**Kick-off: motor-driven digital burette for reagent bottles**

Small water, food and teaching laboratories titrate by hand from glass burettes. Refilling is slow, and readings differ between people. We want a motorised digital burette that screws onto the reagent bottle, with a display, controls and a magnetic stirrer for the flask.

**Volume and cost.** 2,000 sets a year. Factory cost at most €240 a set.

**Dosing**
- 10 mL nominal volume, accuracy to ISO 8655-3, reading to 0.01 mL.
- Filling and emptying 10 mL take at most 20 s each.
- It still doses against 1 bar from a partly blocked outlet.
- If power fails, dosing stops and no more liquid runs out.
- Liquid used for priming goes back to the bottle.

**Liquids and room.** Aqueous acids and alkalis up to 1 mol/L, and ethanol for cleaning, at 10 to 30 °C. Users must be able to open the pump chamber and wipe it without tools.

**What it must fit**
- One-litre square bottle, 94 mm wide and 229 mm tall, GL45 neck.
- Conical flasks about 80 mm across and up to 160 mm tall, neck bore 30 mm, standing centrally on the stirrer. Drops must fall into the neck.

**Space and mass**
- At most 500 mm tall on the bottle, to fit under a shelf.
- Whatever stands on the bench beside the bottle takes at most 280 × 130 mm, plugs not counted.
- At most 1.2 kg without glassware and liquid.

**Power.** At least four hours of titrating between charges, charged from USB.

**Spills.** 50 mL of titrant poured over the controls must not reach the electronics.

Processes and suppliers are open.

---

**What the dose demands**

1. **Bore and stroke.** A 20.5 mm bore has 330 mm² of area, so 10 mL takes 30.3 mm. I allow 32 mm between stops. A 12 mm bore needs 88 mm. Cylinder and rod guide would each grow by 58 mm, and the set would pass 500 mm. A 30 mm bore is short, but 1 bar on it is already 71 N before seal friction.

2. **Load.** One bar on 330 mm² is 33 N. I estimate 12 to 26 N of seal friction, so the drive is sized for 60 N. The outlet valve's 0.2 bar can raise that to 66 N.

3. **Screw.** A Tr5 × 1 screw has a lead angle of 4.0°. At a thread friction of 0.15 it needs 60 × 2.25 × tan(4.0° + 8.8°) = 31 N mm, and 38 N mm at 0.20, or 42 N mm at 66 N. The motor gives 55 N mm at 120 rpm. A 2 mm lead would be faster, but its slope of 0.14 is hardly below the friction, so it might run back without power. One full step of 1/200 turn moves 1.65 µL.

**Where the weight and the fingers go**

4. **Controls on the bench.** Keys on the head would save a cable. But a 4 N press 350 mm up makes 1.4 N m, while a nearly empty bottle with its head, about 1.1 kg, resists with at most about 0.5 N m. The display, keys, knob and cell therefore go into a bench panel, and the stirrer butts against it.

5. **Motor in line above the pump.** A motor beside the pump saves about 45 mm of height, which the limit does not require, and adds a belt, pulleys and bearings. In line, the screw is the motor's own shaft and runs down into a hollow piston rod. The set stands about 425 mm tall.

6. **Reach.** The tip hangs 154 mm from the bottle's axis. This leaves about 37 mm between bottle and stirrer, and puts the tip about 8 mm from the stirrer's centre.

**A liquid path that works itself**

7. **Valves.** A powered rotary valve needs a second motor. The cost limit favours two 4 mm glass balls moved by the liquid. A 0.15 N spring holds the outlet ball on a 3 mm seat: 0.15 / 7.07 mm² is 0.2 bar. The spring is nickel alloy C-22, since it lies in the titrant.

8. **Priming.** A hand-turned taper plug sends liquid to the tip or, a quarter turn away, down a return tube. Its 1:5 taper is pressed home by a spring of about 28 N, which follows wear.

9. **Valve block.** All passages meet in one PTFE block. PTFE cannot be injection-moulded, so the block is turned, milled and drilled. Welded PP covers close round it, shut in the outlet's cross pins and keep the bottle nut from coming off.

10. **Cylinder and piston.** The cylinder is honed borosilicate tube with a 2.25 mm wall. A stalled motor gives an estimated 4.2 bar, and 2.1 MPa of hoop stress at the bore. The PTFE piston seals with a thin lip pushed out by an O-ring on its dry side.

**Holding the thrust, and opening without tools**

11. **Frame.** One PBT-GF30 moulding clamps the cylinder, guides the rod and carries the motor. Four lugs key it to the block, and a fluted collar draws it down by hand. Machined aluminium would be stiffer, but the mean stress here is only 1.5 MPa at stall, and the cost limit favours a moulding.

12. **Backlash and datum.** A rubber ring closes the slit acetal nut on the screw. A Hall sensor sees a magnet on the rod 25 mm up the stroke. After that the controller counts steps; a linear encoder would cost more.

13. **Arm and its rest.** A PP arm carries a 3 mm FEP tube. Standing alone, a full bottle tips at about 8 N down on the tip, so 10 N covers the arm's root. The stress is then about 8 MPa at the root's thread and 12 MPa in the PP outlet fitting's shank, or up to about 17 MPa where the pin grooves narrow it to 7.5 mm. A caught sleeve can pull that hard and spill acid or alkali, so a 4 mm stainless hoop on the stirrer stops the arm after 2 mm, 54 mm short of the tip. By then the bottle leans 2°, which brings its weight 5 mm nearer the hoop and carries the tip 8 mm further out. Tipping then takes 19 N × 94 / 62 = 29 N with a full bottle and about 16 N with a nearly empty one. At 29 N the arm bears about 17 MPa over the hoop, and PP yields at about 30. Two more feet under the hoop's legs keep the stirrer from tipping back under the arm's load.

**Keeping titrant out of the panel**

14. **Face.** The four keys are pillows formed in the PET film, with no gap round them. The lens is bonded behind its window, and a 3 mm dam surrounds the knob's shaft.

15. **Trough.** Liquid running off the case's lower edge falls into a trough in the base and leaves through two slots, 30 mm long and 3.7 mm across at their narrowest. They pass about 60 mL/s; two round holes of that width pass about 7, and a quick spill would back up. The wires pass through a chimney whose lowest lip is 8.8 mm above the trough's floor.

16. **Openings.** A 3 mm eave covers the sockets at the back. The vents open through the base's floor, inside rims 6 mm tall, since liquid runs down the side walls. Silicone under the washers shuts the slots of the case's lower screws.

**How the pieces are made at 2,000 a year**

- Housings, covers, arm, caps, nuts and frame: injection-moulded, mostly with 2 mm walls and 1° draft. The mass limit also favours plastics.
- Block, valves, plug, outlet fitting, piston and ferrules: machined from PTFE or PP rod, with seats bored.
- Piston rod: turned from stainless 303. Arm's rest: bent from stainless 316 rod. Motor mount: turned and milled from aluminium. Drive nut: turned from acetal and slit.
- Bottle gasket: die-cut from FKM sheet. Springs: coiled.
- Cylinder: drawn glass, ground and honed.
- Fascia: formed warm, then routed. Lens and stirrer rotor: laser-cut.
- Tubes: cut from FEP tubing; the discharge tube is bent warm.
- Bought: NEMA 11 stepper with screw, O-rings, pins, magnets, 4,000 mAh cell, display, encoder, switches and stirrer motor.

**Order of assembly**

1. Drop the nut over the block. Fit spring, ball and seat, then the inlet valve and selector.
2. Slip the union nut onto the outlet fitting, press the fitting in and pin it, weld the covers and add the vent cap.
3. Slip the collar over the frame and put in the rod and drive nut, then fit guide pin, piston, motor mount, motor and sensor board.
4. Push the cylinder over the piston, set the frame on the block and tighten the collar.
5. Close the window and shells round the frame, and snap in the cable bush.
6. Thread the tube through the arm, fit ferrules and tip, and tighten the union nut. Add gasket, return tube and filling tube.
7. Build case, base and stirrer, with silicone under the washers of the case's lower screws. Press the arm's rest into the stirrer, and connect them.
8. Weigh doses of water and store the correction.

**Check against the brief**

| Target | Verdict |
|---|---|
| €240 | Not costed; passive valves, hand selector, step counting and moulded frame serve it |
| 10 mL nominal | Met: 10.6 mL between stops |
| ISO 8655-3 | To be tested by weighing |
| Reading to 0.01 mL | Met: 1.65 µL a step |
| 20 s each way | Met by working: 30.3 mm at 2 mm/s is 15 s |
| 1 bar | To be tested: 42 N mm needed, plus the drag of the ring-closed nut, which is still to be measured; 55 available |
| Holds without power | Met by working: slope 0.07 against friction 0.15 |
| Priming returned | Partly missed: the pump primes back to the bottle, but the 0.5 mL in the arm's tube is flushed through the tip. Question to the buyer: may it go to waste? |
| Liquids, 10 to 30 °C | To be tested; PVDF can crack above about pH 12 and 1 mol/L alkali reaches 14, so plug and outlet fitting are of PP |
| Pump opens without tools | Met: hand collar |
| GL45 bottle | Met: GL45 nut of 4 mm pitch; the filling tube ends 2 mm above the floor |
| Flask 160 mm tall | Met: tip 188 mm above stirrer; at 80 mm across it reaches 40 mm back, and the hoop begins at 44.5 mm |
| Drops into 30 mm neck | Met: about 8 mm off centre |
| 500 mm height | Met: about 425 mm |
| 280 × 130 mm | Met: 243 × 107 mm, switch lever included. A foot from the bottle toward the 104 mm deep stirrer would also take the 37 mm gap, 141 mm in all, so the arm's rest stands on the stirrer |
| 1.2 kg | To be weighed; estimate 0.75 to 1.15 kg, of which the arm's rest is 0.05 kg |
| Four hours | To be tested: 14.8 Wh at an estimated 3 W is 4.9 h |
| USB charging | To be tested: the charger sits on the power board, behind a 13 × 7 mm opening |
| 50 mL spill | To be tested: the drains pass about 60 mL/s, but the sockets have only an eave over them and no seals, and the case's seam, level with the main board, has no gasket in the model yet. Both must be sealed |

These weak spots remain, and the hazards among them stay open:
- Lost steps go unseen until the magnet passes the sensor again. The controller must compare its count there and void a dose that is off.
- The upper end of the case stands free above the base, and about 2 N square on its top edge tips the panel back. Its rear feet must move nearer the edge.
- The hoop is a long lever on a light stirrer. About 0.6 N backward on its top tips stirrer and flask, by up to about 17° before the hoop leans on the bottle, and the flask may slide and spill. The stirrer needs ballast or feet further back, to be worked out within 1.2 kg and 130 mm.
- Over a 112 mm flask the drops fall 76 mm before they reach the rim.
- The arm has its rest only while the stirrer stands under it. Without it about 8 N tips a full bottle and 4 N a nearly empty one, or 6 N and 3 N with a flat side toward the stirrer, so the instructions have the head taken off before the stirrer is moved. That relies on the user; a holder for the bottle has to be designed.
- The valves need a 10 mm socket and a screwdriver to come out.

**Next steps**

All four steps, and the changes named above, hold up the release of the model that follows.

1. Test the bottle for tipping with the arm over its rest, full and nearly empty, with slanting and sideways pulls too. Push the hoop back with a filled flask on the stirrer.
2. Soak the PP parts in alkali.
3. Pour 50 mL over the panel.
4. Get the buyer's answer on priming. If the 0.5 mL may not go to waste, a way back from the tip to the bottle has to be worked out; the model doesn't have one.

design.py (build123d, millimetres) builds the pieces and their assembly, and ends with product, the parts list, where each made piece names the folder of its shop programs. Its other words: bodies: what moves as one, the first standing still; joins: how the copies of a body hold; joints: a tree, each at 0 in the pose drawn; after: joints that move first; holds_by: the pair that keeps a setting, or hand, or load; lifts_off: kept on by its weight, or free to be pulled out; loose: taken away before the rest moves; stops: copies that meet at the end of a range; couples: gears, screws, belts and cables; followers: pushed along until they touch; springs: their two ends; cables: drawn only; order: each copy with the way it comes from, and how far; show: about six seconds of the product at work; comes_out: pulls right out; along: threaded on before the wire is fixed; bends: pressed aside as the other moves; in_place: wound, tied or threaded where it sits; yearly: how many are made in a year; spec: the ratings, loads, sizes and flows of such a product; harnesses: wires and cables with their ends, holds and runs, cut to length; fills: oil, gas, sand, potting or vacuum in a vessel, not drawn. Part 1 of 3:

FILE: design.py
"""Motorised 10 mL bottle-top burette with its control panel and magnetic stirrer."""

from math import cos, degrees, radians, sin, sqrt, tan

from build123d import *


WALL, DRAFT, ROOT = 2, 1, 0.6  # mouldings: wall, draft and inside radius
TIGHT, GRIP, TUBE_GRIP = 0.04, 0.1, 0.2  # interference between machined faces, on shafts in plastics, and on tubes
RING_W, RING_DEEP = 0.8, 0.3  # grooves in a press fit, into which the softer plastic creeps
UP, DOWN = (Align.CENTER, Align.CENTER, Align.MIN), (Align.CENTER, Align.CENTER, Align.MAX)
FRONT, BACK = Rot(90, 0, 0), Rot(-90, 0, 0)  # turn +z toward -y and +y
RIGHT, LEFT = Rot(0, 90, 0), Rot(0, -90, 0)  # turn +z toward +x and -x
FLIP = Rot(0, 180, 0)

# Glassware
BOTTLE_AT, BOTTLE_TURN, BOTTLE_H, BOTTLE_WALL = (-45, 198), 45, 229, 3.5  # one even wall, in the neck too
BOTTLE_SIDE, BOTTLE_CORNER, BOTTLE_HEEL = 94, 24, 12
LABEL_BAND = [(34, 0), (37, 0.7), (125, 0.7), (128, 0)]  # z, depth of the recess round the body
SHOULDER = [(140, 94, 24), (150, 92.5, 25), (159, 87, 27), (167, 78, 28), (174, 67, 27), (180, 56, 24.5), (185, 48, 23)]  # z, side, corner
GL45, GL45_PITCH, NECK_L, NECK_THREAD = 45, 4, 24, 20  # GL45 neck and cap
NECK = [(24.5, 182), (24.5, 191), (29, 194), (29, 200), (GL45 / 2, BOTTLE_H - NECK_L), (GL45 / 2, BOTTLE_H)]
FLASK_AT, FLASK_H, FLASK_WALL = (2.5, -2.5), 112, 1.6
FLASK = [(0, 0), (41.5, 0, 9), (17, 77, 30), (17, 106, 5), (22, FLASK_H)]  # r, z, corner radius
GASKET_D, GASKET_BORE, GASKET_T, GASKET_SQUEEZED = 41.5, 32, 2, 1.6  # passes the 42.3 crests of the GL45 nut
NUT_D, NUT_H, NUT_TOP, NUT_BAND, NUT_RIBS, NUT_TURN = 53, 28, 3, 6.5, 64, 5 * 360

# Valve block; z from its underside, the arm points to -y
HEAD_TURN, DRIVE_TURN = -4, 9
BLOCK_D, BLOCK_H, FLANGE_D, FLANGE_H = 34.8, 39, 42, 3
RIM_D, RIM_BORE, RIM_H = GASKET_BORE + 0.6, 30, 1.2  # carries the gasket and stays clear of the glass
SPIGOT_D, SPIGOT_TOP, FLOOR_Z, SOCKET_D = 33, 49, 40, 25.2  # M33 x 1
BLOCK = [(FLANGE_D / 2, 0), (FLANGE_D / 2, FLANGE_H), (BLOCK_D / 2, FLANGE_H), (BLOCK_D / 2, BLOCK_H), (SPIGOT_D / 2 - 0.8, BLOCK_H),
         (SPIGOT_D / 2 - 0.8, BLOCK_H + 2), (SPIGOT_D / 2, BLOCK_H + 2), (SPIGOT_D / 2, SPIGOT_TOP - 0.7), (SPIGOT_D / 2 - 0.7, SPIGOT_TOP)]
NOTCH_W, NOTCH_DEEP, NOTCHES = 4.763, 3, 4  # they key the frame to the spigot
PORT_Z, PLUG_Y, PLUG_D, SPOT_X, SPOT_D = 28, -4, 8, 13, 17
STOP_R, STOP_W, STOP_DEEP, LUG_W, LUG_ARC, SELECTOR_TURN = 7.25, 1.984, 3.5, 1.6, 30, 90
PASSAGE, BRANCH, INTAKE, AIRWAY = 2, 1.8, 3, 3.5
OUTLET_AT, INTAKE_AT, INLET_AT, VENT_AT = (0, 4.2), (7, 3.4), (7.8, 4.2), (0, 10)
PORT_D, INLET_DEEP, OUTLET_Y, VENT_D, VENT_Y, PLAIN = 10, 13, -10, 8, 8.2, 1.6  # M10 x 1 and M8 x 1 ports
BALL, CHAMBER, CHAMBER_Z, INLET_LIFT, OUTLET_LIFT = 4, 5, 26, 1.5, 1
BALL_RISE = sqrt(BALL**2 - INTAKE**2) / 2  # from a seat's edge to its ball's centre
SEAT_CONE = (CHAMBER - INTAKE) / 2 / tan(radians(59))
SEAT_D, SEAT_DEEP, SEAT_H, SEAT_EDGE, SEAT_SLOT = 8, 7, 6.8, 3.3, (1.587, 1.5)  # M8 x 1, with a slot for a screwdriver
SEAT = [(3.3, 0), (3.3, 2.6), (SEAT_D / 2, 3.3), (SEAT_D / 2, SEAT_H)]
SPRING_D, SPRING_WIRE, SPRING_COILS, SPRING_FREE, SPRING_L = 3.6, 0.3, 9, 8.3, 7.7  # 0.15 N: the valve opens at 0.2 bar
COVER_D, COVER_Z, COVER_TOP, COVER_BEAD = 38, 8, 40.5, 39.4
DIAL_D, DIAL_L, CAP_H = 16.4, 14, 7
D_SHAFT, D_FLAT = 6, 4.5  # both knobs
HEX, HEX_D, HEX_Z, INLET_RING = 10, 11.3, (-7, -2), (6.5, 1)  # the inlet valve takes a 10 mm socket
INLET = [(2.2, -18), (2.65, -16), (2.65, HEX_Z[0]), *[(HEX_D / 2, z) for z in HEX_Z], (PORT_D / 2, HEX_Z[1]),
         (PORT_D / 2, INLET_DEEP - 2.7), (4.3, INLET_DEEP - 2), (4.3, INLET_DEEP - 0.8), (INLET_RING[0] / 2, INLET_DEEP - 0.8),
         (INLET_RING[0] / 2, INLET_DEEP)]  # nipple, 0.3 tight in the filling tube; hexagon, thread and O-ring step
INLET_SEAT = INLET_DEEP - INLET_LIFT - BALL / 2 - BALL_RISE
TAPER, CONE_BACK, STEM_BORE, PLUG_FIT, CAP_THREAD, CAP_END = 1 / 5, -6.5, 6.8, 0.02, 12, -3.9  # a stopcock's taper and an M12 x 1 cap
CONE = [((PLUG_D - TAPER * x) / 2, x) for x in (CONE_BACK, (PLUG_D - STEM_BORE) / TAPER)]  # r, x of the selector's seat
CONE_END = CONE[1][1] - 0.6  # the plug has room to follow wear
PLUG = [*[((PLUG_D + PLUG_FIT - TAPER * x) / 2, x) for x in (CONE_BACK, CONE_END)], (STEM_BORE / 2 - 0.1, CONE_END + 0.3),
        (STEM_BORE / 2 - 0.1, SPOT_X), (D_SHAFT / 2, SPOT_X), (D_SHAFT / 2, SPOT_X + DIAL_L - WALL)]
PLUG_FLAT, PLUG_RINGS = SPOT_X + 1, (PLUG[-1][1] - 3.4, PLUG[-1][1] - 1.8)
LOAD_D, LOAD_WIRE, LOAD_COILS, LOAD_FREE = 8, 1, 5, 17  # the spring that seats the plug with 28 N
LOAD_L = SPOT_X + CAP_H - WALL + CONE_BACK
SHANK_D, FITTING_L, FITTING_RING, GLAND_D, TUBE_SOCKET = 10.5, 14.5, (2.5, 1.5), 5.6, 8
FITTING = [(SHANK_D / 2 - 0.3, 0), (SHANK_D / 2 + TIGHT, 0.6), (SHANK_D / 2 + TIGHT, 11.3), (6.35, 11.3), (6.35, FITTING_L)]
CROSS_D, CROSS_L, CROSS_AT, CROSS_APART = 2.5, 16, 3.4, 10  # two pins, shut in by the covers, hold and key the fitting
CROSS_SPOT, CROSS_SPOT_OUT = 5, 0.8  # spot faces for their drill, run out toward the front
FLATS, FLATS_L = 9.6, 1.8  # on the fitting's collar; they keep the tip pointing down
UNION_D, UNION_L, UNION_THREAD, UNION_FLUTES = 17, 11.7, 14, 12
REACH, BEND_R, ARM_D, ARM_END_D, ARM_ROOT, NOSE = 154, 17, 17, 11, 6.8, 22
ARM_Y = OUTLET_Y - FITTING_L
ARM_L = REACH + ARM_Y - BEND_R
TUBE_D, TUBE_WALL, TIP_L, TIP_D = 3, 0.5, 28.5, 7.5
TIP_THREAD, TIP_PITCH, TIP_SEAT, TIP_SOCKET = 7, 0.75, 16.5, 4.5  # the tip screws into the nose
TIP_SHOULDER = TIP_SEAT - NOSE - 0.2
SLIP_D, BITE_D, SWAGE = TUBE_D + 0.1, TUBE_D - 0.4, 0.4  # a ferrule slips on the tube, and bites once it is pressed so much shorter
FERRULE = [(2.4, 0), (2.4, -1), (2.05, -2)]  # r, z from its back, and of its seats
FILL_D, FILL_L, SLANT = 6, 216, 30  # ends 2 mm over the bottle's floor
FILL_Z = HEX_Z[0] - FILL_L
RETURN_D, RETURN_L, RETURN_DEEP = 4, 50, 8

# Drive; z from the frame's foot
BORE, STROKE = 20.5, 32  # 10 mL take 30.3 of the stroke
SCREW_D, LEAD, SCREW_L = 5, 1, 50  # Tr5 x 1, the stepper's own shaft
CYLINDER_D, CYLINDER_L, SEAL_CORD, SEAL_GAP, SEAL_GROOVE = 25, 46, 1.5, 1.2, 1.984
CYLINDER_Z = FLOOR_Z - SPIGOT_TOP
CYLINDER_BORE = [(BORE / 2, 0), (BORE / 2, CYLINDER_L - 1.2), (BORE / 2 + 0.3, CYLINDER_L)]  # with a lead-in for the piston
PISTON_Z, PISTON_H, HUB_D, LIP_H, LIP_D, LIP_GROOVE, LIP_DEEP = CYLINDER_Z + 0.3, 13, 12, 4.2, 17, 1.587, 2.5
LIP_Z = LIP_H - LIP_DEEP + 1  # the O-ring's level, from which the lip bears on the glass
PISTON = [(BORE / 2 - 0.15, 0), *[((BORE + TIGHT) / 2, z) for z in (LIP_Z, LIP_H)], (HUB_D / 2, LIP_H), (HUB_D / 2, PISTON_H)]  # its solid crown has room to grow when warm
ROD_D, ROD_L, ROD_BORE, ROD_DEEP, RUNNER_D, RUNNER_L = 10, 44.7, 5.5, 42.2, 16, 12  # the rod and its head, which runs in the frame
STUD_D, STUD_L, STUD_PITCH, STUD_RELIEF = 4, 9.5, 0.7, 1.1
STUD_TAP, STUD_DRILL = STUD_L + 1.5 * STUD_PITCH, STUD_L + 3 * STUD_PITCH
ROD = [(1.5, -STUD_L), (STUD_D / 2, 0.5 - STUD_L), (STUD_D / 2, -STUD_RELIEF), (1.5, -STUD_RELIEF), (1.5, 0), (ROD_D / 2, 0),
       (ROD_D / 2, ROD_L - RUNNER_L - 3), (RUNNER_D / 2, ROD_L - RUNNER_L), (RUNNER_D / 2, ROD_L)]
BUSH_D, BUSH_L, BUSH_BODY, BUSH_DEEP = 10, 16, 9, 11  # the drive nut and its seat in the rod
JAWS_D, JAWS_NECK, JAWS_GROOVE, SLIT_W, SLIT_DEEP = 8, 6.8, 2.15, 1.587, 6.5  # a rubber ring closes the nut's slit end on the screw
JAWS_GROOVES = (BUSH_BODY, 13)  # the jaws' neck and the ring's place
BUSH = [(BUSH_D / 2 - 0.3, 0), ((BUSH_D + TIGHT) / 2, 0.6), ((BUSH_D + TIGHT) / 2, BUSH_BODY), (JAWS_D / 2, BUSH_BODY), (JAWS_D / 2, BUSH_L)]
PIN_D, PIN_L, PIN_HOLE, PIN_DEEP, PIN_DOWN, PIN_GROOVE = 3, 8, 3.02, 1, 6.2, 3.15  # its end lies in a groove round the nut
PIN_GROOVE_Z = BUSH_DEEP - PIN_DOWN - PIN_GROOVE / 2
HOME_D, HOME_T, HOME_HOLE, HOME_DEEP = 5, 2, 5.1, 2.5
ROD_TOP = PISTON_Z + PISTON_H + ROD_L
PIN_Z = ROD_TOP - PIN_DOWN
FOOT_D, FOOT_H, SLEEVE_D, GUIDE_D, FRAME_H, FRAME_THREAD, MOUNT_DEEP = 31.5, 3, 29, 21, 85, 22, 8
LEDGE_Z, RIB_X, RIB_T = CYLINDER_Z + CYLINDER_L + SEAL_GAP, 14.4, 2.4
MOTOR_S, MOTOR_L, MOTOR_CHAMFER, MOTOR_HOLES, PILOT_D, PILOT_H = 28, 45, 2.5, 23, 22, 2  # NEMA 11
MOUNT_D, MOUNT_H, MOUNT_FLANGE, MOUNT_CORNER, MOUNT_HOLE = 25, 4, 3, 3.2, 2.7
MOUNT_BORE = [(FRAME_THREAD / 2, -MOUNT_DEEP), (FRAME_THREAD / 2, 0), (8.8, 0), (8.8, MOUNT_H - 2.2), (11.02, MOUNT_H - 2.2), (11.02, MOUNT_H)]
MOTOR_Z = FRAME_H + MOUNT_H
COLLAR_D, COLLAR_H, COLLAR_LIP, COLLAR_FLUTES = 37, 14.5, 3.5, 20
HOUSING = [(19, 6.8), (22.2, 149)]  # r, z of its outline
ROOF = [(-23, 136.2), (0, 139), (23, 146.3)]  # y, z of its scooped top
SEAM, LIP, ROOF_EDGE = 0.3, 1.6, 1.2
WINDOW_W, WINDOW_Y, WINDOW_Z, WINDOW_TOP = 34.2, 7.5, 11.8, 44.7
WINDOW_T, WINDOW_FEET = 1.1, [(0, WINDOW_Z + 0.3, SLEEVE_D), *[(x, WINDOW_TOP - 0.3, GUIDE_D) for x in (-4.5, 4.5)]]  # x, z, the frame's size there
SHELL_SCREWS = [(x, z) for x in (-14.8, 14.8) for z in (49, 72)]
SHELL_SEAT, SHELL_PILOT = 2.5, 1.7
HEAD_BOARD, HEAD_BOARD_Y, HEAD_BOARD_Z, BOARD_T = (17, 24), 11.9, 64.5, 1.6
HEAD_BOARD_HOLES, HOME_AT = (-5.5, 5.5), 25  # x; the magnet passes the sensor so far up the stroke
ENTRY_X, ENTRY_Y, ENTRY_Z, ENTRY_D, ENTRY_T = -3, 26.5, 44, 17.6, 1.8  # the boss where the head cable enters
ENTRY_HOLE, ENTRY_FLATS, CABLE_D, RELIEF_HEAD, RELIEF_TAIL = 10, 9, 5, 5.6, 8.4  # strain relief bushing 10 x 9
ENTRY = Pos(ENTRY_X, ENTRY_Y, ENTRY_Z) * BACK

# Base and stirrer; origin under the middle of the rim
BASE_W, STIRRER_W, DEPTH, HEIGHT, CORNER, EDGE, FOOT_T = 138, 105, 104, 23, 5, 1.5, 3
BOSS_IN, BOSS_Z, FEET_IN = 7.5, 5, 18
SLOPE, FACE_Y, FACE_Z, POCKET_Y = 36, -35.7, 26.6, -46.4  # the face's lower edge and the pocket's front
POCKET_LEAN, TROUGH_Z, PAD_W, PAD_H = 20, 8.6, 12, 1.3  # the pocket is a closed trough; the case lies on two pads
DRAINS, DRAIN, DRAIN_T = [(x, -38) for x in (-25, 25)], (30, 4), 1.5  # slots along the trough, which lead spills through the floor
CHIMNEY, CHIMNEY_Y, CHIMNEY_T, CHIMNEY_TOP = (16.4, 8), -22.5, 1.3, 12.2  # takes the wires up into the case
VENTS, VENT_RIM = [(-54, 0), (-54, 12)], 6  # in the floor; their rims keep out what stands on the bench
EAVE_W, EAVE_OUT, EAVE_Z = 100, 3, 20  # over the sockets
POWER_BOARD, POWER_Y, POWER_Z = (110, 25.5), 36.5, 16.1  # hangs with its parts downward
POWER_HOLES = [(-51, 0), (51, 8), (2, -8)]
SOCKETS = {"stirrer": (35, 3.9, 16, 8.6), "head": (10, 5.75, 17, 13.8), "charge": (-16, 1.7, 13, 7),
           "switch": (-36, 1.9, 6, 4.6)}  # x on the board, height over it and opening
CELL, CELL_AT = (92, 60, 6), (16.5, 1)
SPINDLE_D, SPINDLE_L, SPINDLE_Z, SPINDLE_EARS, SPINDLE_SHAFT = 24.4, 9, 11.5, 17, 2
ROTOR, ROTOR_BORE, ROTOR_Z, MAGNET_X, MAGNET_D, MAGNET_T = (26, 9, 3.04), 2.03, 13.5, 9, 6, 3
BAR_L, BAR_D, CORD_X, CORD_D, TIE_Y = 20, 5, 31, 3.5, 36
REST_D, REST_X, REST_Y, REST_H, REST_BEND = 4, 18, 46.5, 242, 10  # a hoop 2 mm under the arm, which stops a tipping bottle

# Case; origin at the middle of the face's lower edge, z out of the face
CASE_W, CASE_FROM, CASE_TO, CASE_T, CASE_SPLIT, CASE_CORNER = 115, -9.5, 89.5, 14.5, 9.2, 4
FACE_W, FACE_L, FACE_T = 107, 85, 0.3
SCREEN, SCREEN_Y, DISPLAY = (62, 31), 61, (68, 40, 5)
KEY, KEYS = (21.6, 13.2), [(x, y) for y in (26.1, 10.1) for x in (-32, 32)]
KEY_RISE, KEY_CORNER = 0.6, 1.5  # the keys are pillows in the unbroken film
LENS = (73, 45, 0.75)  # bonded between fascia and case
KNOB_D, KNOB_H, KNOB_Y, FASCIA_HOLE = 27, 13.2, 21.5, 10
CASE_SCREWS = [(x, y) for y in (3, 80) for x in (-50, 50)]
MAIN_BOARD, MAIN_Y, LINK_X, LINK_Y = (109, 86), 41, -14, 6
SWITCH_H, KEY_TRAVEL, ENCODER_H, ENCODER_SHAFT, ENCODER_PUSH, WASHER_T = 9.5, 0.25, 6.5, 15, 0.5, 0.5
KEY_DOME, ENCODER_DOME = (5, 0.05, 0.2), (8.4, 0.08, 0.3)  # across, thickness and rise: they snap at 2.6 and 5 N
DOME_Z, PIP_D, KEY_FLANGE, KEY_FLANGE_Z = 2, 1, 4.6, (2.6, 3.1)  # a dome's ledge, the pip on it, and the flange that keeps a button in
DETENTS, WHEEL_D, WHEEL_Z, FLUTE_R, FLUTE_DEEP = 20, 9, (3, 5.5), 0.8, 0.2  # the fluted wheel on the encoder's shaft
LEAF_L, LEAF_W, LEAF_T, LEAF_SLOT, LEAF_SPAN, LEAF_X, LEAF_PRELOAD = 12, 2, 0.2, 0.3, 11, 4.6, 0.25  # the detent spring beside it
FLUTE_X = WHEEL_D / 2 - FLUTE_DEEP + FLUTE_R
KNOB_TOP = ENCODER_H - CASE_SPLIT + ENCODER_SHAFT + WALL
ENCODER_PINS, ENCODER_LUGS = [(-2.5, -7.5), (0, -7.5), (2.5, -7.5), (-2.5, 7), (2.5, 7)], (-5.6, 5.6)
DISPLAY_PINS = [(2.54 * (k - 3.5), DISPLAY[1] / 2 - 2) for k in range(8)]
SLIDER_Y, SLIDER_TRAVEL, SLIDER_PINS = POWER_BOARD[1] / 2 - 2.3, 2, [(-4.1, 1.5), (-2, 0.9), (0, 0.9), (2, 0.9), (4.1, 1.5)]

# Circuits, pin by pin
COILS = ["A1", "A2", "B1", "B2"]
HEAD_CABLE = [*COILS, "+3V3", "HOME", "GND"]
LINK = ["+3V3", "GND", "STEP", "DIR", "STIR", "WAKE", "HOME", "VSENSE"]
CELL_LEADS = ["CELL", "GND", "NTC"]
POWER_LINK_X, POWER_CELL_X = 45, -5.3


def revolved(*points):
    """The solid that an outline of (r, z) sweeps about z."""
    with BuildPart() as solid:
        with BuildSketch(Plane.XZ):
            Polygon(*points, align=None)
        revolve(axis=Axis.Z)
    return solid.part


def turned(contour):
    return revolved((0, contour[0][1]), *contour, (0, contour[-1][1]))


def post(d, start, end, draft=DRAFT):
    """A round boss or cored hole along z that narrows from start to end."""
    return turned([(d / 2, start), (d / 2 - abs(end - start) * tan(radians(draft)), end)])


def slab(w, l, r, start, end, draft=DRAFT):
    """A block with round corners that narrows from start to end."""
    with BuildPart() as block:
        with BuildSketch(Plane.XY.offset(start)):
            RectangleRounded(w, l, r)
        extrude(amount=abs(end - start), dir=(0, 0, 1 if end > start else -1), taper=draft)
    return block.part


def eased(solid, r, end=-1):
    """The solid with its top edges rounded, or its bottom ones for end = 0."""
    return solid.fillet(r, solid.edges().group_by(Axis.Z)[end])


def drilled(d, depth):
    """A hole from z = 0 down, with the drill's point."""
    return revolved((0, 0), (d / 2, 0), (d / 2, -depth), (0, -depth - d / 2 / tan(radians(59))))


def tube(d, bore, length):
    return revolved((bore / 2, 0), (d / 2, 0), (d / 2, length), (bore / 2, length))


def rings(d, levels):
    return [Pos(0, 0, z) * tube(d + 1, d - 2 * RING_DEEP, RING_W) for z in levels]


def o_ring(bore, cord):
    return Torus((bore + cord) / 2, cord / 2)


def bottle_form(inset):
    with BuildPart() as form:
        for z, depth in [(inset, 0), *LABEL_BAND, (SHOULDER[0][0], 0)]:
            with BuildSketch(Plane.XY.offset(z)):
                RectangleRounded(*[BOTTLE_SIDE - 2 * (inset + depth)] * 2, BOTTLE_CORNER - inset - depth)
        loft(ruled=True)
        fillet(form.edges().group_by(Axis.Z)[0], BOTTLE_HEEL - inset)
        for k, (z, side, corner) in enumerate(SHOULDER):
            below, above = SHOULDER[max(k - 1, 0)], SHOULDER[min(k + 1, len(SHOULDER) - 1)]
            out = Vector(above[0] - below[0], (below[1] - above[1]) / 2 if k else 0).normalized() * inset
            with BuildSketch(Plane.XY.offset(z - out.Y)):
                RectangleRounded(side - 2 * out.X, side - 2 * out.X, corner - out.X)
        loft()
        with BuildSketch(Plane.XZ) as neck:
            Polygon((0, 170), (NECK[0][0] - inset, 170), *[(r - inset, z + inset * rise) for (r, z), rise in zip(NECK[1:], (0.55, 0.55, -0.5, -0.5, 1))],
                    (0, BOTTLE_H + inset), align=None)
            fillet(neck.vertices().filter_by(lambda v: v.X > 26 - inset), 3.5 - inset * 0.8)
        revolve(axis=Axis.Z)
    return form.part


def make_bottle():
    with BuildPart() as bottle:
        add(bottle_form(0))
        add(bottle_form(BOTTLE_WALL), mode=Mode.SUBTRACT)
    return bottle.part


def make_flask():
    with BuildPart() as flask:
        with BuildSketch(Plane.XZ):
            with BuildLine():
                FilletPolyline(*[p[:2] for p in FLASK], radius=[p[2] for p in FLASK[1:-1]])
                offset(amount=FLASK_WALL, side=Side.LEFT)
            make_face()
        revolve(axis=Axis.Z)
        split(bisect_by=Plane.XY.offset(FLASK_H), keep=Keep.BOTTOM)
    return flask.part


def make_bottle_gasket():
    return tube(GASKET_D, GASKET_BORE, GASKET_T)


def make_bottle_nut():
    r = NUT_D / 2
    with BuildPart() as nut:  # z from its ceiling
        add(post(NUT_D, NUT_TOP - NUT_H, NUT_TOP))
        fillet(nut.edges().group_by(Axis.Z)[-1], 4)
        with PolarLocations(r - 0.1, NUT_RIBS):
            add(post(1.7, NUT_TOP - NUT_H, NUT_TOP - NUT_H + NUT_BAND))
        add(turned([(GL45 / 2 + 0.8, NUT_TOP - NUT_H), (GL45 / 2, NUT_TOP - NUT_H + 1), (GL45 / 2, 0)]), mode=Mode.SUBTRACT)
        add(post(BLOCK_D + 0.6, 0, NUT_TOP), mode=Mode.SUBTRACT)
    return nut.part


def stop_arcs(start, end):
    """Ends and middle of two opposite arcs about the selector's axis, as (y, z); the angles are from the top."""
    return [[(side * STOP_R * sin(radians(a)), side * STOP_R * cos(radians(a))) for a in (start, (start + end) / 2, end)] for side in (1, -1)]


def stop_tracks():
    half = (SELECTOR_TURN + LUG_ARC) / 2 - degrees((STOP_W - LUG_W) / 2 / STOP_R)
    return stop_arcs(-half, half)


def port(d, depth):
    """A fine-pitch port from z = 0 down, with a flat floor to seal on."""
    return turned([(d / 2 - 0.5, -depth), (d / 2 - 0.5, PLAIN - depth), (d / 2, PLAIN - depth), (d / 2, 0)])


def cross_pins():
    return [Pos(0, OUTLET_Y - CROSS_AT, PORT_Z + side * CROSS_APART / 2) * RIGHT for side in (-1, 1)]


def make_valve_block():
    r = BLOCK_D / 2
    with BuildPart() as block:
        add(turned(BLOCK))
        add(tube(RIM_D, RIM_BORE, -RIM_H))
        with Locations((0, 0, FLOOR_Z)):  # the cylinder's socket and the groove for its seal
            Cylinder(SOCKET_D / 2, SPIGOT_TOP, align=UP, mode=Mode.SUBTRACT)
            add(tube(SOCKET_D, SOCKET_D - 2 * SEAL_GROOVE, -SEAL_GAP), mode=Mode.SUBTRACT)
            with Locations(OUTLET_AT):
                add(port(SEAT_D, SEAT_DEEP), mode=Mode.SUBTRACT)
                Cylinder(CHAMBER / 2, FLOOR_Z - CHAMBER_Z, align=DOWN, mode=Mode.SUBTRACT)
            with Locations(INTAKE_AT):
                Cylinder(INTAKE / 2, FLOOR_Z, align=DOWN, mode=Mode.SUBTRACT)
        with Locations((0, 0, SPIGOT_TOP)), PolarLocations(SPIGOT_D / 2, NOTCHES, DRIVE_TURN + 180 / NOTCHES):
            Box(SPIGOT_D / 2, NOTCH_W, NOTCH_DEEP, align=DOWN, mode=Mode.SUBTRACT)
        add(Pos(INLET_AT) * FLIP * port(PORT_D, INLET_DEEP), mode=Mode.SUBTRACT)
        with Locations((0, PLUG_Y)):  # return
            Cylinder((RETURN_D - TUBE_GRIP) / 2, RETURN_DEEP, align=UP, mode=Mode.SUBTRACT)
            Cylinder(INTAKE / 2, PORT_Z, align=UP, mode=Mode.SUBTRACT)
        with Locations(VENT_AT):
            Cylinder(AIRWAY / 2, PORT_Z - 2, align=UP, mode=Mode.SUBTRACT)
        add(Pos(0, r, PORT_Z) * BACK * port(VENT_D, r - VENT_Y), mode=Mode.SUBTRACT)
        with Locations(Pos(0, OUTLET_Y, PORT_Z) * FRONT):
            Cylinder(SHANK_D / 2, r, align=UP, mode=Mode.SUBTRACT)
        with Locations(*cross_pins()):
            Cylinder(CROSS_D / 2, BLOCK_D, mode=Mode.SUBTRACT)
            add([Pos(0, -CROSS_SPOT_OUT) * post(CROSS_SPOT, side * CROSS_L / 2, side * r, 0) for side in (-1, 1)], mode=Mode.SUBTRACT)
        with Locations(Pos(0, OUTLET_AT[1], PORT_Z) * FRONT):
            Cylinder(PASSAGE / 2, r, align=UP, mode=Mode.SUBTRACT)
        for side, way in ((1, RIGHT), (-1, LEFT)):
            with Locations(Pos(side * SPOT_X, PLUG_Y, PORT_Z) * way):
                Cylinder(SPOT_D / 2, r, align=UP, mode=Mode.SUBTRACT)
        add(Pos(0, PLUG_Y, PORT_Z) * RIGHT * turned([*CONE, (STEM_BORE / 2, SPOT_X)]), mode=Mode.SUBTRACT)
        add(Pos(-SPOT_X, PLUG_Y, PORT_Z) * LEFT * port(CAP_THREAD, SPOT_X + CONE_BACK), mode=Mode.SUBTRACT)
        with BuildSketch(Plane.YZ.offset(SPOT_X)):
            with Locations((PLUG_Y, PORT_Z)):
                for arc in stop_tracks():
                    SlotArc(Edge.make_three_point_arc(*arc), STOP_W)
        extrude(amount=-STOP_DEEP, mode=Mode.SUBTRACT)
    return block.part


def cover_room():
    """What the covers close round: the block, the outlet fitting and the vent cap."""
    inner = BLOCK_D / 2 + 0.05
    with BuildPart() as room:
        add(turned([(inner, COVER_Z), (inner, BLOCK_H + 0.05), (SPIGOT_D / 2, BLOCK_H + 0.2), (SPIGOT_D / 2, COVER_TOP)]))
        for way, d in ((FRONT, SHANK_D), (BACK, VENT_D)):
            with Locations(Pos(0, 0, PORT_Z) * way):
                Cylinder(d / 2 + 0.2, COVER_D, align=UP)
    return room.part


def cover_step():  # locates the covers on each other for welding
    return Pos(0, 0, COVER_Z + 1) * Box(2, BLOCK_D + 1.6, PORT_Z - COVER_Z - 8, align=UP)


def half_cover():
    r = COVER_D / 2
    with BuildPart() as cover:
        add(turned([(BLOCK_D / 2 + 0.05, COVER_Z), (r, COVER_Z + 0.2), (r, COVER_TOP - 3), (COVER_BEAD / 2, COVER_TOP - 2.2),
                    (COVER_BEAD / 2, COVER_TOP - 0.5), (SPIGOT_D / 2, COVER_TOP)]))
        add(cover_room(), mode=Mode.SUBTRACT)
        split(bisect_by=Plane.YZ)
        add(Pos(0, PLUG_Y, PORT_Z) * RIGHT * post(SPOT_D + 0.2, r + 1, 8), mode=Mode.SUBTRACT)
    return cover.part


def make_right_cover():
    return half_cover() + (cover_step() - Box(3, BLOCK_D + 0.1, 2 * PORT_Z))


def make_left_cover():
    return mirror(half_cover(), Plane.YZ) - cover_step()


def make_inlet_valve():
    with BuildPart() as valve:
        add(turned(INLET))
        with BuildSketch(Plane.XY.offset(HEX_Z[0])):
            Circle(HEX_D)
            RegularPolygon(HEX / 2, 6, major_radius=False, mode=Mode.SUBTRACT)
        extrude(amount=HEX_Z[1] - HEX_Z[0], mode=Mode.SUBTRACT)
        with Locations((0, 0, INLET_DEEP)):
            add(drilled(CHAMBER, INLET_DEEP - INLET_SEAT - SEAT_CONE), mode=Mode.SUBTRACT)
            Hole(INTAKE / 2)
    return valve.part


def make_valve_spring():
    """At its free length, into the ball that it presses."""
    return tube(SPRING_D, SPRING_D - 2 * SPRING_WIRE, SPRING_FREE)


def make_outlet_seat():
    with BuildPart() as seat:  # z from its nose
        add(turned(SEAT))
        add(FLIP * drilled(CHAMBER, SEAT_EDGE - SEAT_CONE), mode=Mode.SUBTRACT)
        with Locations((0, 0, SEAT_H)):
            Hole(INTAKE / 2)
            Box(2 * SEAT_D, *SEAT_SLOT, align=DOWN, mode=Mode.SUBTRACT)
    return seat.part


def make_selector_plug():
    with BuildPart() as plug:  # a T passage, its branch toward the flat
        add(turned(PLUG))
        add(rings(D_SHAFT, PLUG_RINGS), mode=Mode.SUBTRACT)
        Cylinder(PASSAGE / 2, DIAL_D, rotation=(0, 90, 0), mode=Mode.SUBTRACT)
        Cylinder(BRANCH / 2, PLUG_D, rotation=(-90, 0, 0), align=UP, mode=Mode.SUBTRACT)
        with Locations((0, D_FLAT, PLUG_FLAT)):
            Box(D_SHAFT, D_SHAFT, DIAL_L, align=UP, mode=Mode.SUBTRACT)
    return plug.part


def make_selector_spring():
    return tube(LOAD_D, LOAD_D - 2 * LOAD_WIRE, LOAD_L)


def make_selector_cap():
    with BuildPart() as cap:  # z from its shoulder
        add(post(DIAL_D, 0, CAP_H))
        fillet(cap.edges().group_by(Axis.Z)[-1], EDGE)
        add(turned([(CAP_THREAD / 2 - 0.6, CAP_END), (CAP_THREAD / 2, CAP_END + 0.6), (CAP_THREAD / 2, 0)]))
        add(post(LOAD_D + 0.7, CAP_END, CAP_H - WALL), mode=Mode.SUBTRACT)
    return cap.part


def knob(d, height, hub_from, edge):
    """A hollow knob whose hub grips a flatted 6 mm shaft."""
    with BuildPart() as cup:
        add(post(d, 0, height))
        fillet(cup.edges().group_by(Axis.Z)[-1], edge)
        add(eased(post(d - 2 * WALL + 0.4, 0, height - WALL), ROOT), mode=Mode.SUBTRACT)
        add(post(D_SHAFT + 3, height - WALL, hub_from))
        with BuildSketch(Plane.XY.offset(height - WALL - 3)) as seat:
            Circle((D_SHAFT - GRIP) / 2)
            with Locations((0, D_FLAT - GRIP / 4)):
                Rectangle(D_SHAFT, D_SHAFT, mode=Mode.SUBTRACT)
        extrude(amount=3, mode=Mode.SUBTRACT)
        extrude(seat.sketch, amount=height - WALL - 3, dir=(0, 0, -1), taper=-0.6, mode=Mode.SUBTRACT)
    return cup.part


def make_selector_knob():
    with BuildPart() as dial:
        add(knob(DIAL_D, DIAL_L, 1.5, 1.5))
        with BuildSketch():  # the stop lugs
            for arc in stop_arcs(-(SELECTOR_TURN + LUG_ARC) / 2, (LUG_ARC - SELECTOR_TURN) / 2):
                SlotArc(Edge.make_three_point_arc(*arc), LUG_W)
        extrude(amount=STOP_DEEP - 0.2, dir=(0, 0, -1), taper=0.6)
    return dial.part


def make_vent_cap():
    with BuildPart() as cap:  # z from its shoulder
        add(turned([(VENT_D / 2 - 0.6, -7), (VENT_D / 2, -6.4), (VENT_D / 2, 0), (6, 0), (5.9, 3), (5.3, 3.6)]))
        with PolarLocations(5.6, 12):
            add(post(1.6, 0, 2.8))
        add(eased(post(4, -7, 1.6), ROOT), mode=Mode.SUBTRACT)
        Cylinder(0.75, 10, mode=Mode.SUBTRACT)
    return cap.part


def make_outlet_fitting():
    with BuildPart() as fitting:  # z from its nose
        add(turned(FITTING))
        Cylinder(GLAND_D / 2, SEAL_GAP, align=UP, mode=Mode.SUBTRACT)
        with Locations((0, 0, CROSS_AT)), GridLocations(0, CROSS_APART, 1, 2):
            Box(SHANK_D, CROSS_D, CROSS_D, mode=Mode.SUBTRACT)
        with Locations((0, 0, FITTING_L)):
            Hole(PASSAGE / 2)
            Hole(SLIP_D / 2, TUBE_SOCKET)
            add(turned(FERRULE), mode=Mode.SUBTRACT)
            with GridLocations(0, 2 * FLATS, 1, 2):
                Box(UNION_D, FLATS, FLATS_L, align=DOWN, mode=Mode.SUBTRACT)
    return fitting.part


def make_ferrule(bore=BITE_D, proud=0):
    """As swaged on the tube; its blank has a wider bore and stands proud of the seat."""
    return revolved((bore / 2, proud), (FERRULE[0][0], proud), *FERRULE[1:], (bore / 2, FERRULE[-1][1]))


def make_union_nut():
    with BuildPart() as nut:  # z from the inside of its lip
        add(post(UNION_D + 0.2, UNION_L - WALL, -WALL, 0.6))
        fillet(nut.edges().group_by(Axis.Z)[0], 0.6)
        with PolarLocations(UNION_D / 2 + 1.1, UNION_FLUTES, 180 / UNION_FLUTES):
            add(post(3, -WALL, UNION_L, 0.6), mode=Mode.SUBTRACT)
        Cylinder(UNION_THREAD / 2, UNION_L, align=UP, mode=Mode.SUBTRACT)
        Hole(SHANK_D / 2 + 0.15)
    return nut.part


def arm_bore():
    """The tube's way through the root, and the coring round the boss that presses the ferrule."""
    coring = post(FLATS - 0.2, 0, ARM_ROOT + 1.5) - post(6.8, ARM_ROOT + 1.5, 0)
    return [FRONT * post(TUBE_D + 0.5, 0, ARM_ROOT + 5, 0.5), FRONT * coring]


def arm_channel():  # open under the arm, for the discharge tube
    with BuildPart() as channel:
        add(FRONT * turned([(ARM_D / 2 - 2.8, ARM_ROOT), (ARM_END_D / 2 - 2.8, ARM_L + 4)]))
        with Locations((0, -ARM_L / 2)):
            Box(ARM_D, 2 * ARM_L, ARM_D, align=DOWN)
        with BuildSketch(Plane.XY.offset(-ARM_D / 2)):
            Polygon((-5.2, -ARM_ROOT - 4), (-2.4, -ARM_L - 2), (2.4, -ARM_L - 2), (5.2, -ARM_ROOT - 4), align=None)
        extrude(amount=ARM_D, dir=(0, 0, 1), taper=DRAFT, mode=Mode.INTERSECT)
    return channel.part


def arm_slot():
    """The slot over the bend, through which the tube is led into the nose."""
    with BuildPart() as slot:
        with Locations((0, -ARM_L - BEND_R / 2 - 5)):
            add(slab(4.3, BEND_R + 13, 0.5, ARM_D / 2, 5.5 - BEND_R))
        with Locations((0, -ARM_L, -BEND_R)):
            Cylinder(BEND_R - TUBE_D / 2 - 0.15, ARM_D, rotation=(0, 90, 0), mode=Mode.SUBTRACT)
        with Locations((0, -ARM_L - BEND_R)):
            add(post(TUBE_D + 0.6, 0, -TIP_SEAT, 0.5))
        with Locations((0, 0.45 - ARM_L - BEND_R)):
            add(slab(3.7, 4.7, 1.4, -6, 2 - BEND_R))
    return slot.part


def make_arm():
    with BuildPart() as arm:  # origin on the root's end face
        add(FRONT * turned([(UNION_THREAD / 2 - 0.6, 0), (UNION_THREAD / 2, 0.6), (UNION_THREAD / 2, ARM_ROOT),
                            (ARM_D / 2, ARM_ROOT + 0.2), (ARM_END_D / 2, ARM_L)]))
        with BuildSketch(Plane.XZ.offset(ARM_L)):
            Circle(ARM_END_D / 2)
        revolve(axis=Axis((0, -ARM_L, -BEND_R), (1, 0, 0)), revolution_arc=90)
        with Locations((0, -ARM_L - BEND_R)):
            add(post(ARM_END_D, -BEND_R, -NOSE, 4))
            add(post(TIP_THREAD, -NOSE, -TIP_SEAT, 0), mode=Mode.SUBTRACT)
        with BuildSketch(Plane.XZ):  # two cheeks over the fitting's flats
            Circle(FITTING[-1][0])
            Rectangle(UNION_D, FLATS + 0.1, mode=Mode.SUBTRACT)
        extrude(amount=0.2 - FLATS_L)
        add(arm_bore(), mode=Mode.SUBTRACT)
        add(arm_channel(), mode=Mode.SUBTRACT)
        add(arm_slot(), mode=Mode.SUBTRACT)
    return arm.part


def make_discharge_tube():
    with BuildPart() as hose:
        with BuildLine(Plane.YZ) as path:
            FilletPolyline((TUBE_SOCKET, 0), (-ARM_L - BEND_R, 0), (-ARM_L - BEND_R, -TIP_SEAT - TIP_SOCKET), radius=BEND_R)
        with BuildSketch(Plane.XZ.offset(-TUBE_SOCKET)):
            Circle(TUBE_D / 2)
            Circle(TUBE_D / 2 - TUBE_WALL, mode=Mode.SUBTRACT)
        sweep(path=path.line)
    return hose.part


def make_tip():
    r = TIP_THREAD / 2
    with BuildPart() as tip:  # z from the end that seats in the nose
        add(turned([(r - 0.45, 0), (r, -0.45), (r, TIP_SHOULDER), (TIP_D / 2, TIP_SHOULDER), (1.1, -TIP_L)]))
        add(turned(FERRULE), mode=Mode.SUBTRACT)
        add(turned([(SLIP_D / 2 + 0.1, 0), (SLIP_D / 2, -TIP_SOCKET), (PASSAGE / 2, -TIP_SOCKET), (0.5, -TIP_L)]), mode=Mode.SUBTRACT)
    return tip.part


def make_return_tube():
    return tube(RETURN_D, RETURN_D - 2 * TUBE_WALL, RETURN_L)


def make_filling_tube():
    with BuildPart() as pipe:
        add(Pos(0, 0, -FILL_D) * tube(FILL_D, FILL_D - 2 * TUBE_WALL, FILL_L + FILL_D))
        split(bisect_by=Plane((0, 0, 0), z_dir=(-tan(radians(SLANT)), 0, 1)))  # the slant keeps it from sealing on the floor
    return pipe.part


def make_cylinder():
    return revolved(*CYLINDER_BORE, (CYLINDER_D / 2, CYLINDER_L), (CYLINDER_D / 2, 0))


def make_piston():
    with BuildPart() as piston:
        add(turned(PISTON))
        with Locations((0, 0, LIP_H)):  # an O-ring in this groove, on the dry side, presses the lip on the glass
            add(tube(LIP_D + LIP_GROOVE, LIP_D - LIP_GROOVE, -LIP_DEEP), mode=Mode.SUBTRACT)
        with Locations((0, 0, PISTON_H)):
            Hole(STUD_D / 2, STUD_TAP)
            Hole((STUD_D - STUD_PITCH) / 2, STUD_DRILL)
    return piston.part


def make_piston_rod():
    with BuildPart() as rod:
        add(turned(ROD))
        with Locations((0, 0, ROD_L)):
            add(drilled(ROD_BORE, ROD_DEEP), mode=Mode.SUBTRACT)
            Hole(BUSH_D / 2, BUSH_DEEP)
        with Locations(Pos(0, 0, ROD_L - PIN_DOWN) * FRONT):
            Cylinder(PIN_HOLE / 2, RUNNER_D, align=UP, mode=Mode.SUBTRACT)
        add(Pos(0, RUNNER_D / 2, ROD_L - PIN_DOWN) * BACK * drilled(HOME_HOLE, HOME_DEEP), mode=Mode.SUBTRACT)
    return rod.part


def make_drive_nut():
    with BuildPart() as nut:
        add(turned(BUSH))
        Hole(SCREW_D / 2)
        with Locations((0, 0, PIN_GROOVE_Z)):
            add(tube(RUNNER_D, BUSH_D - 2 * PIN_DEEP, PIN_GROOVE), mode=Mode.SUBTRACT)
        with Locations(*[(0, 0, z) for z in JAWS_GROOVES]):
            add(tube(RUNNER_D, JAWS_NECK, JAWS_GROOVE), mode=Mode.SUBTRACT)
        with Locations((0, 0, BUSH_L)):
            for turn in (0, 90):
                Box(BUSH_D, SLIT_W, SLIT_DEEP, rotation=(0, 0, turn), align=DOWN, mode=Mode.SUBTRACT)
    return nut.part


def make_motor_mount():
    with BuildPart() as mount:
        add(post(MOUNT_D, -MOUNT_DEEP, MOUNT_H, 0))
        add(slab(MOTOR_S, MOTOR_S, MOUNT_CORNER, MOUNT_H - MOUNT_FLANGE, MOUNT_H, 0))
        add(turned(MOUNT_BORE), mode=Mode.SUBTRACT)
        with GridLocations(MOTOR_HOLES, MOTOR_HOLES, 2, 2):
            Hole(MOUNT_HOLE / 2)
    return mount.part


def frame_room():
    return turned([(CYLINDER_D / 2 + 0.5, 0), (CYLINDER_D / 2 + 0.15, LEDGE_Z), (RUNNER_D / 2 + 0.65, LEDGE_Z), (RUNNER_D / 2 + 0.15, FRAME_H)])


def make_frame():
    thread_z = FRAME_H - MOUNT_DEEP
    with BuildPart() as frame:
        add(turned([(FOOT_D / 2, 0), (FOOT_D / 2, FOOT_H), (SLEEVE_D / 2, FOOT_H), (SLEEVE_D / 2, LEDGE_Z + 1.5), (GUIDE_D / 2, LEDGE_Z + 3),
                    (GUIDE_D / 2, thread_z - 0.5), (FRAME_THREAD / 2, thread_z), (FRAME_THREAD / 2, FRAME_H - 0.6), (FRAME_THREAD / 2 - 0.6, FRAME_H)]))
        with BuildSketch(Plane.XZ):  # the ribs that the shells clamp
            with Locations((0, (LEDGE_Z + thread_z) / 2 - 1)):
                Rectangle(2 * RIB_X, thread_z - LEDGE_Z - 2)
            with Locations(*SHELL_SCREWS):
                Circle(1.3, mode=Mode.SUBTRACT)
        extrude(amount=RIB_T / 2, both=True)
        with BuildSketch():  # lugs in the spigot's notches, so that a turn of the housing leaves the collar tight
            with PolarLocations(FOOT_D / 2, NOTCHES, 180 / NOTCHES):
                Rectangle(FOOT_D / 2, NOTCH_W - 0.16)
            Circle(FOOT_D / 2 - 0.2, mode=Mode.INTERSECT)
            Circle(CYLINDER_D / 2 + 0.6, mode=Mode.SUBTRACT)
        extrude(amount=0.2 - NOTCH_DEEP)
        for x in HEAD_BOARD_HOLES:
            with Locations(Pos(x, 0, HEAD_BOARD_Z) * BACK):
                add(post(5, 5, HEAD_BOARD_Y))
                add(post(1.8, HEAD_BOARD_Y, 5, 0), mode=Mode.SUBTRACT)
        add(frame_room(), mode=Mode.SUBTRACT)
        with BuildSketch(Plane.XZ):  # its ends stop the guide pin
            with Locations((0, PIN_Z + STROKE / 2)):
                SlotOverall(STROKE + PIN_D, PIN_D + 0.2, rotation=90)
        extrude(amount=GUIDE_D, mode=Mode.SUBTRACT)
        add(Pos(0, 0, 24) * FRONT * slab(18, 24, 3, SLEEVE_D / 2 + 1, 5, 2), mode=Mode.SUBTRACT)  # shows the cylinder
    return frame.part


def make_collar():
    low = COLLAR_LIP - COLLAR_H
    with BuildPart() as collar:  # z from the underside of its lip
        add(post(COLLAR_D + 0.3, low, COLLAR_LIP, 0.6))
        with PolarLocations(COLLAR_D / 2 + 0.7, COLLAR_FLUTES, 180 / COLLAR_FLUTES):
            add(post(2.6, COLLAR_LIP, low, 0.6), mode=Mode.SUBTRACT)
        Cylinder(SPIGOT_D / 2, COLLAR_H, align=DOWN, mode=Mode.SUBTRACT)
        add(post(SLEEVE_D + 0.5, 0, COLLAR_LIP), mode=Mode.SUBTRACT)
    return collar.part


def barrel(inset):
    return turned([(r - inset, z) for r, z in HOUSING])


def under_roof(inset, lift):
    """All between the housing's scooped top and its bottom, which rises from the seam for draft."""
    front, back, low = ROOF[0][0], ROOF[-1][0], HOUSING[0][1] + 0.1 + lift
    with BuildPart() as room:
        with BuildSketch(Plane.YZ):
            with BuildLine():
                top = ThreePointArc(*[(y, z - inset) for y, z in ROOF])
                Polyline(top @ 0, (front, low + 0.3), (0, low), (back, low + 0.3), top @ 1)
            make_face()
        extrude(amount=back, both=True)
    return room.part

def shield(grow):
    """The window's outline, drawn out toward -y with draft."""
    with BuildPart() as prism:
        for y in (3, 23):
            more = grow - (y - 3) * tan(radians(DRAFT))
            half, top = WINDOW_W / 2 + more, WINDOW_TOP + more
            with BuildSketch(Plane.XZ.offset(y)):
                with BuildLine():
                    side = EllipticalCenterArc((0, WINDOW_TOP - 2), half, WINDOW_TOP - 2 - WINDOW_Z + more, start_angle=180, arc_size=180)
                    Polyline(side @ 1, (half, top), (-half, top), side @ 0)
                make_face()
        loft(ruled=True)
    return prism.part


def shell_bosses(d, way, draft):
    with BuildPart() as bosses:
        for x, z in SHELL_SCREWS:
            add(Pos(x, 0, z) * way * post(d + 40 * tan(radians(draft)), 20 + RIB_T / 2, RIB_T / 2, draft))
        add(barrel(WALL / 2), mode=Mode.INTERSECT)
    return bosses.part


def make_front_shell():
    with BuildPart() as shell:
        add(barrel(0))
        add(under_roof(0, 0), mode=Mode.INTERSECT)
        fillet(shell.faces().sort_by(Axis.Z)[-1].edges(), ROOF_EDGE)
        with BuildPart(mode=Mode.SUBTRACT):
            add(barrel(WALL))
            with Locations((0, 25)):
                Box(60, 50, 160, align=UP)
            add(under_roof(WALL, WALL), mode=Mode.INTERSECT)
        with Locations((0, 25)):
            Box(60, 50, 12, align=UP, mode=Mode.SUBTRACT)
        with BuildPart(mode=Mode.SUBTRACT):  # the rebate for the rear shell's lip
            add(barrel(WALL / 2 - 0.05))
            with Locations((0, 0, 11)):
                Box(60, 2 * LIP + 0.2, 124, align=UP, mode=Mode.INTERSECT)
        Cylinder(SLEEVE_D / 2 + 0.1, 12, align=UP, mode=Mode.SUBTRACT)
        add(shield(0), mode=Mode.SUBTRACT)
        add(shell_bosses(5, FRONT, 0.6))
        for x, z in SHELL_SCREWS:
            add(Pos(x, 0, z) * FRONT * post(SHELL_PILOT, 0, 9.5, 0.6), mode=Mode.SUBTRACT)
    return shell.part


def entry_room():
    return ENTRY * eased(post(ENTRY_D - 2 * WALL, -15, -ENTRY_T), ROOT)


def make_rear_shell():
    with BuildPart() as shell:
        add(barrel(0))
        add(under_roof(WALL + SEAM, 0), mode=Mode.INTERSECT)
        split(bisect_by=Plane.XZ.offset(-SEAM), keep=Keep.BOTTOM)
        with BuildPart():  # the lip
            add(barrel(WALL / 2 + 0.05))
            with Locations((0, 0, 11.3)):
                Box(60, 2 * LIP, 123.4, align=UP, mode=Mode.INTERSECT)
        add(ENTRY * eased(post(ENTRY_D, -15, 0), EDGE))
        add(barrel(WALL) & under_roof(0, WALL), mode=Mode.SUBTRACT)
        Cylinder(SLEEVE_D / 2 + 0.1, 12, align=UP, mode=Mode.SUBTRACT)
        add(shell_bosses(7, BACK, 0.5))
        for x, z in SHELL_SCREWS:
            with Locations(Pos(x, 0, z) * BACK):
                add(post(5, 22, SHELL_SEAT + RIB_T / 2, 0.6), mode=Mode.SUBTRACT)
                add(post(2.5, 0, 8, 0), mode=Mode.SUBTRACT)
        add(entry_room(), mode=Mode.SUBTRACT)
        with BuildSketch(Plane(ENTRY)):
            Circle(ENTRY_HOLE / 2)
            Rectangle(ENTRY_D, ENTRY_FLATS, mode=Mode.INTERSECT)
        extrude(amount=-ENTRY_T, mode=Mode.SUBTRACT)
    return shell.part


def window_feet():  # they stand on the frame, so that the window can't be pushed in
    return [(Pos(x, 0, z) * FRONT * post(1.9, 19, WINDOW_Y, 0.6) & barrel(WALL + WINDOW_T / 2)) - post(frame + 0.2, 0, FRAME_H, 0) for x, z, frame in WINDOW_FEET]


def make_window():
    with BuildPart() as pane:
        add(barrel(-0.3))
        add(shield(-0.15), mode=Mode.INTERSECT)
        with BuildPart():  # the flange behind the shell
            add(barrel(WALL))
            add(shield(1.2), mode=Mode.INTERSECT)
            with Locations((0, -WINDOW_Y)):
                Box(60, 30, 160, align=(Align.CENTER, Align.MAX, Align.MIN), mode=Mode.INTERSECT)
        add(barrel(WALL + WINDOW_T), mode=Mode.SUBTRACT)
        with Locations((0, -WINDOW_Y)):
            Box(60, 30, 160, align=(Align.CENTER, Align.MIN, Align.MIN), mode=Mode.SUBTRACT)
        add(window_feet())
    return pane.part


def corners(width, inset):
    return [(x * (width / 2 - inset), y * (DEPTH / 2 - inset)) for y in (-1, 1) for x in (-1, 1)]


def hood(width):
    """The top shell of the base or the stirrer."""
    with BuildPart() as shell:
        add(slab(width, DEPTH, CORNER, 0, HEIGHT))
        fillet(shell.edges().group_by(Axis.Z)[-1], EDGE)
        add(eased(slab(width - 2 * WALL, DEPTH - 2 * WALL, CORNER - WALL, 0, HEIGHT - WALL), ROOT), mode=Mode.SUBTRACT)
        with Locations(*corners(width, BOSS_IN)):
            add(post(6.2, HEIGHT - WALL, BOSS_Z, 0.5))
            add(post(2.4, BOSS_Z, HEIGHT - WALL, 0.5), mode=Mode.SUBTRACT)
    return shell.part


def floor(width):  # the bottom plate of the base or the stirrer
    with BuildPart() as plate:
        add(slab(width - 2 * WALL - 0.4, DEPTH - 2 * WALL - 0.4, CORNER - WALL, 0, WALL))
        with Locations(*corners(width, BOSS_IN)):
            add(post(9.4, WALL, BOSS_Z))
            add(post(6.2, 0, BOSS_Z - WALL), mode=Mode.SUBTRACT)
            Hole(1.6)
    return plate.part


IN_BASE = Pos(0, FACE_Y, FACE_Z) * Rot(SLOPE, 0, 0)  # the case in the base
POWER = Pos(0, POWER_Y, POWER_Z - BOARD_T) * FLIP * Pos(0, 0, -BOARD_T)  # the power board in the base


def on_slope(along, below):
    """The base's (y, z) of a point under the case's face."""
    point = (IN_BASE * Pos(0, along, -below)).position
    return point.Y, point.Z


def pocket(wall):
    """The trough in which the case lies, grown by wall."""
    top, low, below = HEIGHT + 1 - wall, TROUGH_Z - wall, CASE_T + PAD_H + wall
    front = [(POCKET_Y - wall + (HEIGHT - z) * tan(radians(POCKET_LEAN)), z) for z in (top, low)]
    ramp = [on_slope((z - on_slope(0, below)[1]) / sin(radians(SLOPE)), below) for z in (low, top)]
    with BuildPart() as trough:
        with BuildSketch(Plane.YZ):
            Polygon(*front, *ramp, align=None)
        extrude(amount=BASE_W / 2, both=True)
        add(slab(CASE_W + 1 + 2 * wall, 2 * DEPTH, 1, HEIGHT + 2, 0), mode=Mode.INTERSECT)
    return trough.part


def chimney(wall):
    """Its bore, grown by wall; it ends parallel to the case's face."""
    shaft = Pos(LINK_X, CHIMNEY_Y) * slab(*[size + 2 * wall for size in CHIMNEY], 0.6 + wall, TROUGH_Z, FACE_Z)
    return split(shaft, Plane(IN_BASE).offset(-CHIMNEY_TOP), Keep.BOTTOM, mode=Mode.PRIVATE)


def socket_windows(proud=0.5):  # openings in the base's rear wall
    return [Pos(-x, 0, POWER_Z - BOARD_T - over) * BACK * slab(wide, high, 1, DEPTH / 2 + proud, DEPTH / 2 - 3, 0)
            for x, over, wide, high in SOCKETS.values()]


def drain(wall, start, end, draft=DRAFT):
    """A drain's bore, grown by wall."""
    return slab(*[size + 2 * wall for size in DRAIN], 1.5 + wall, start, end, draft)
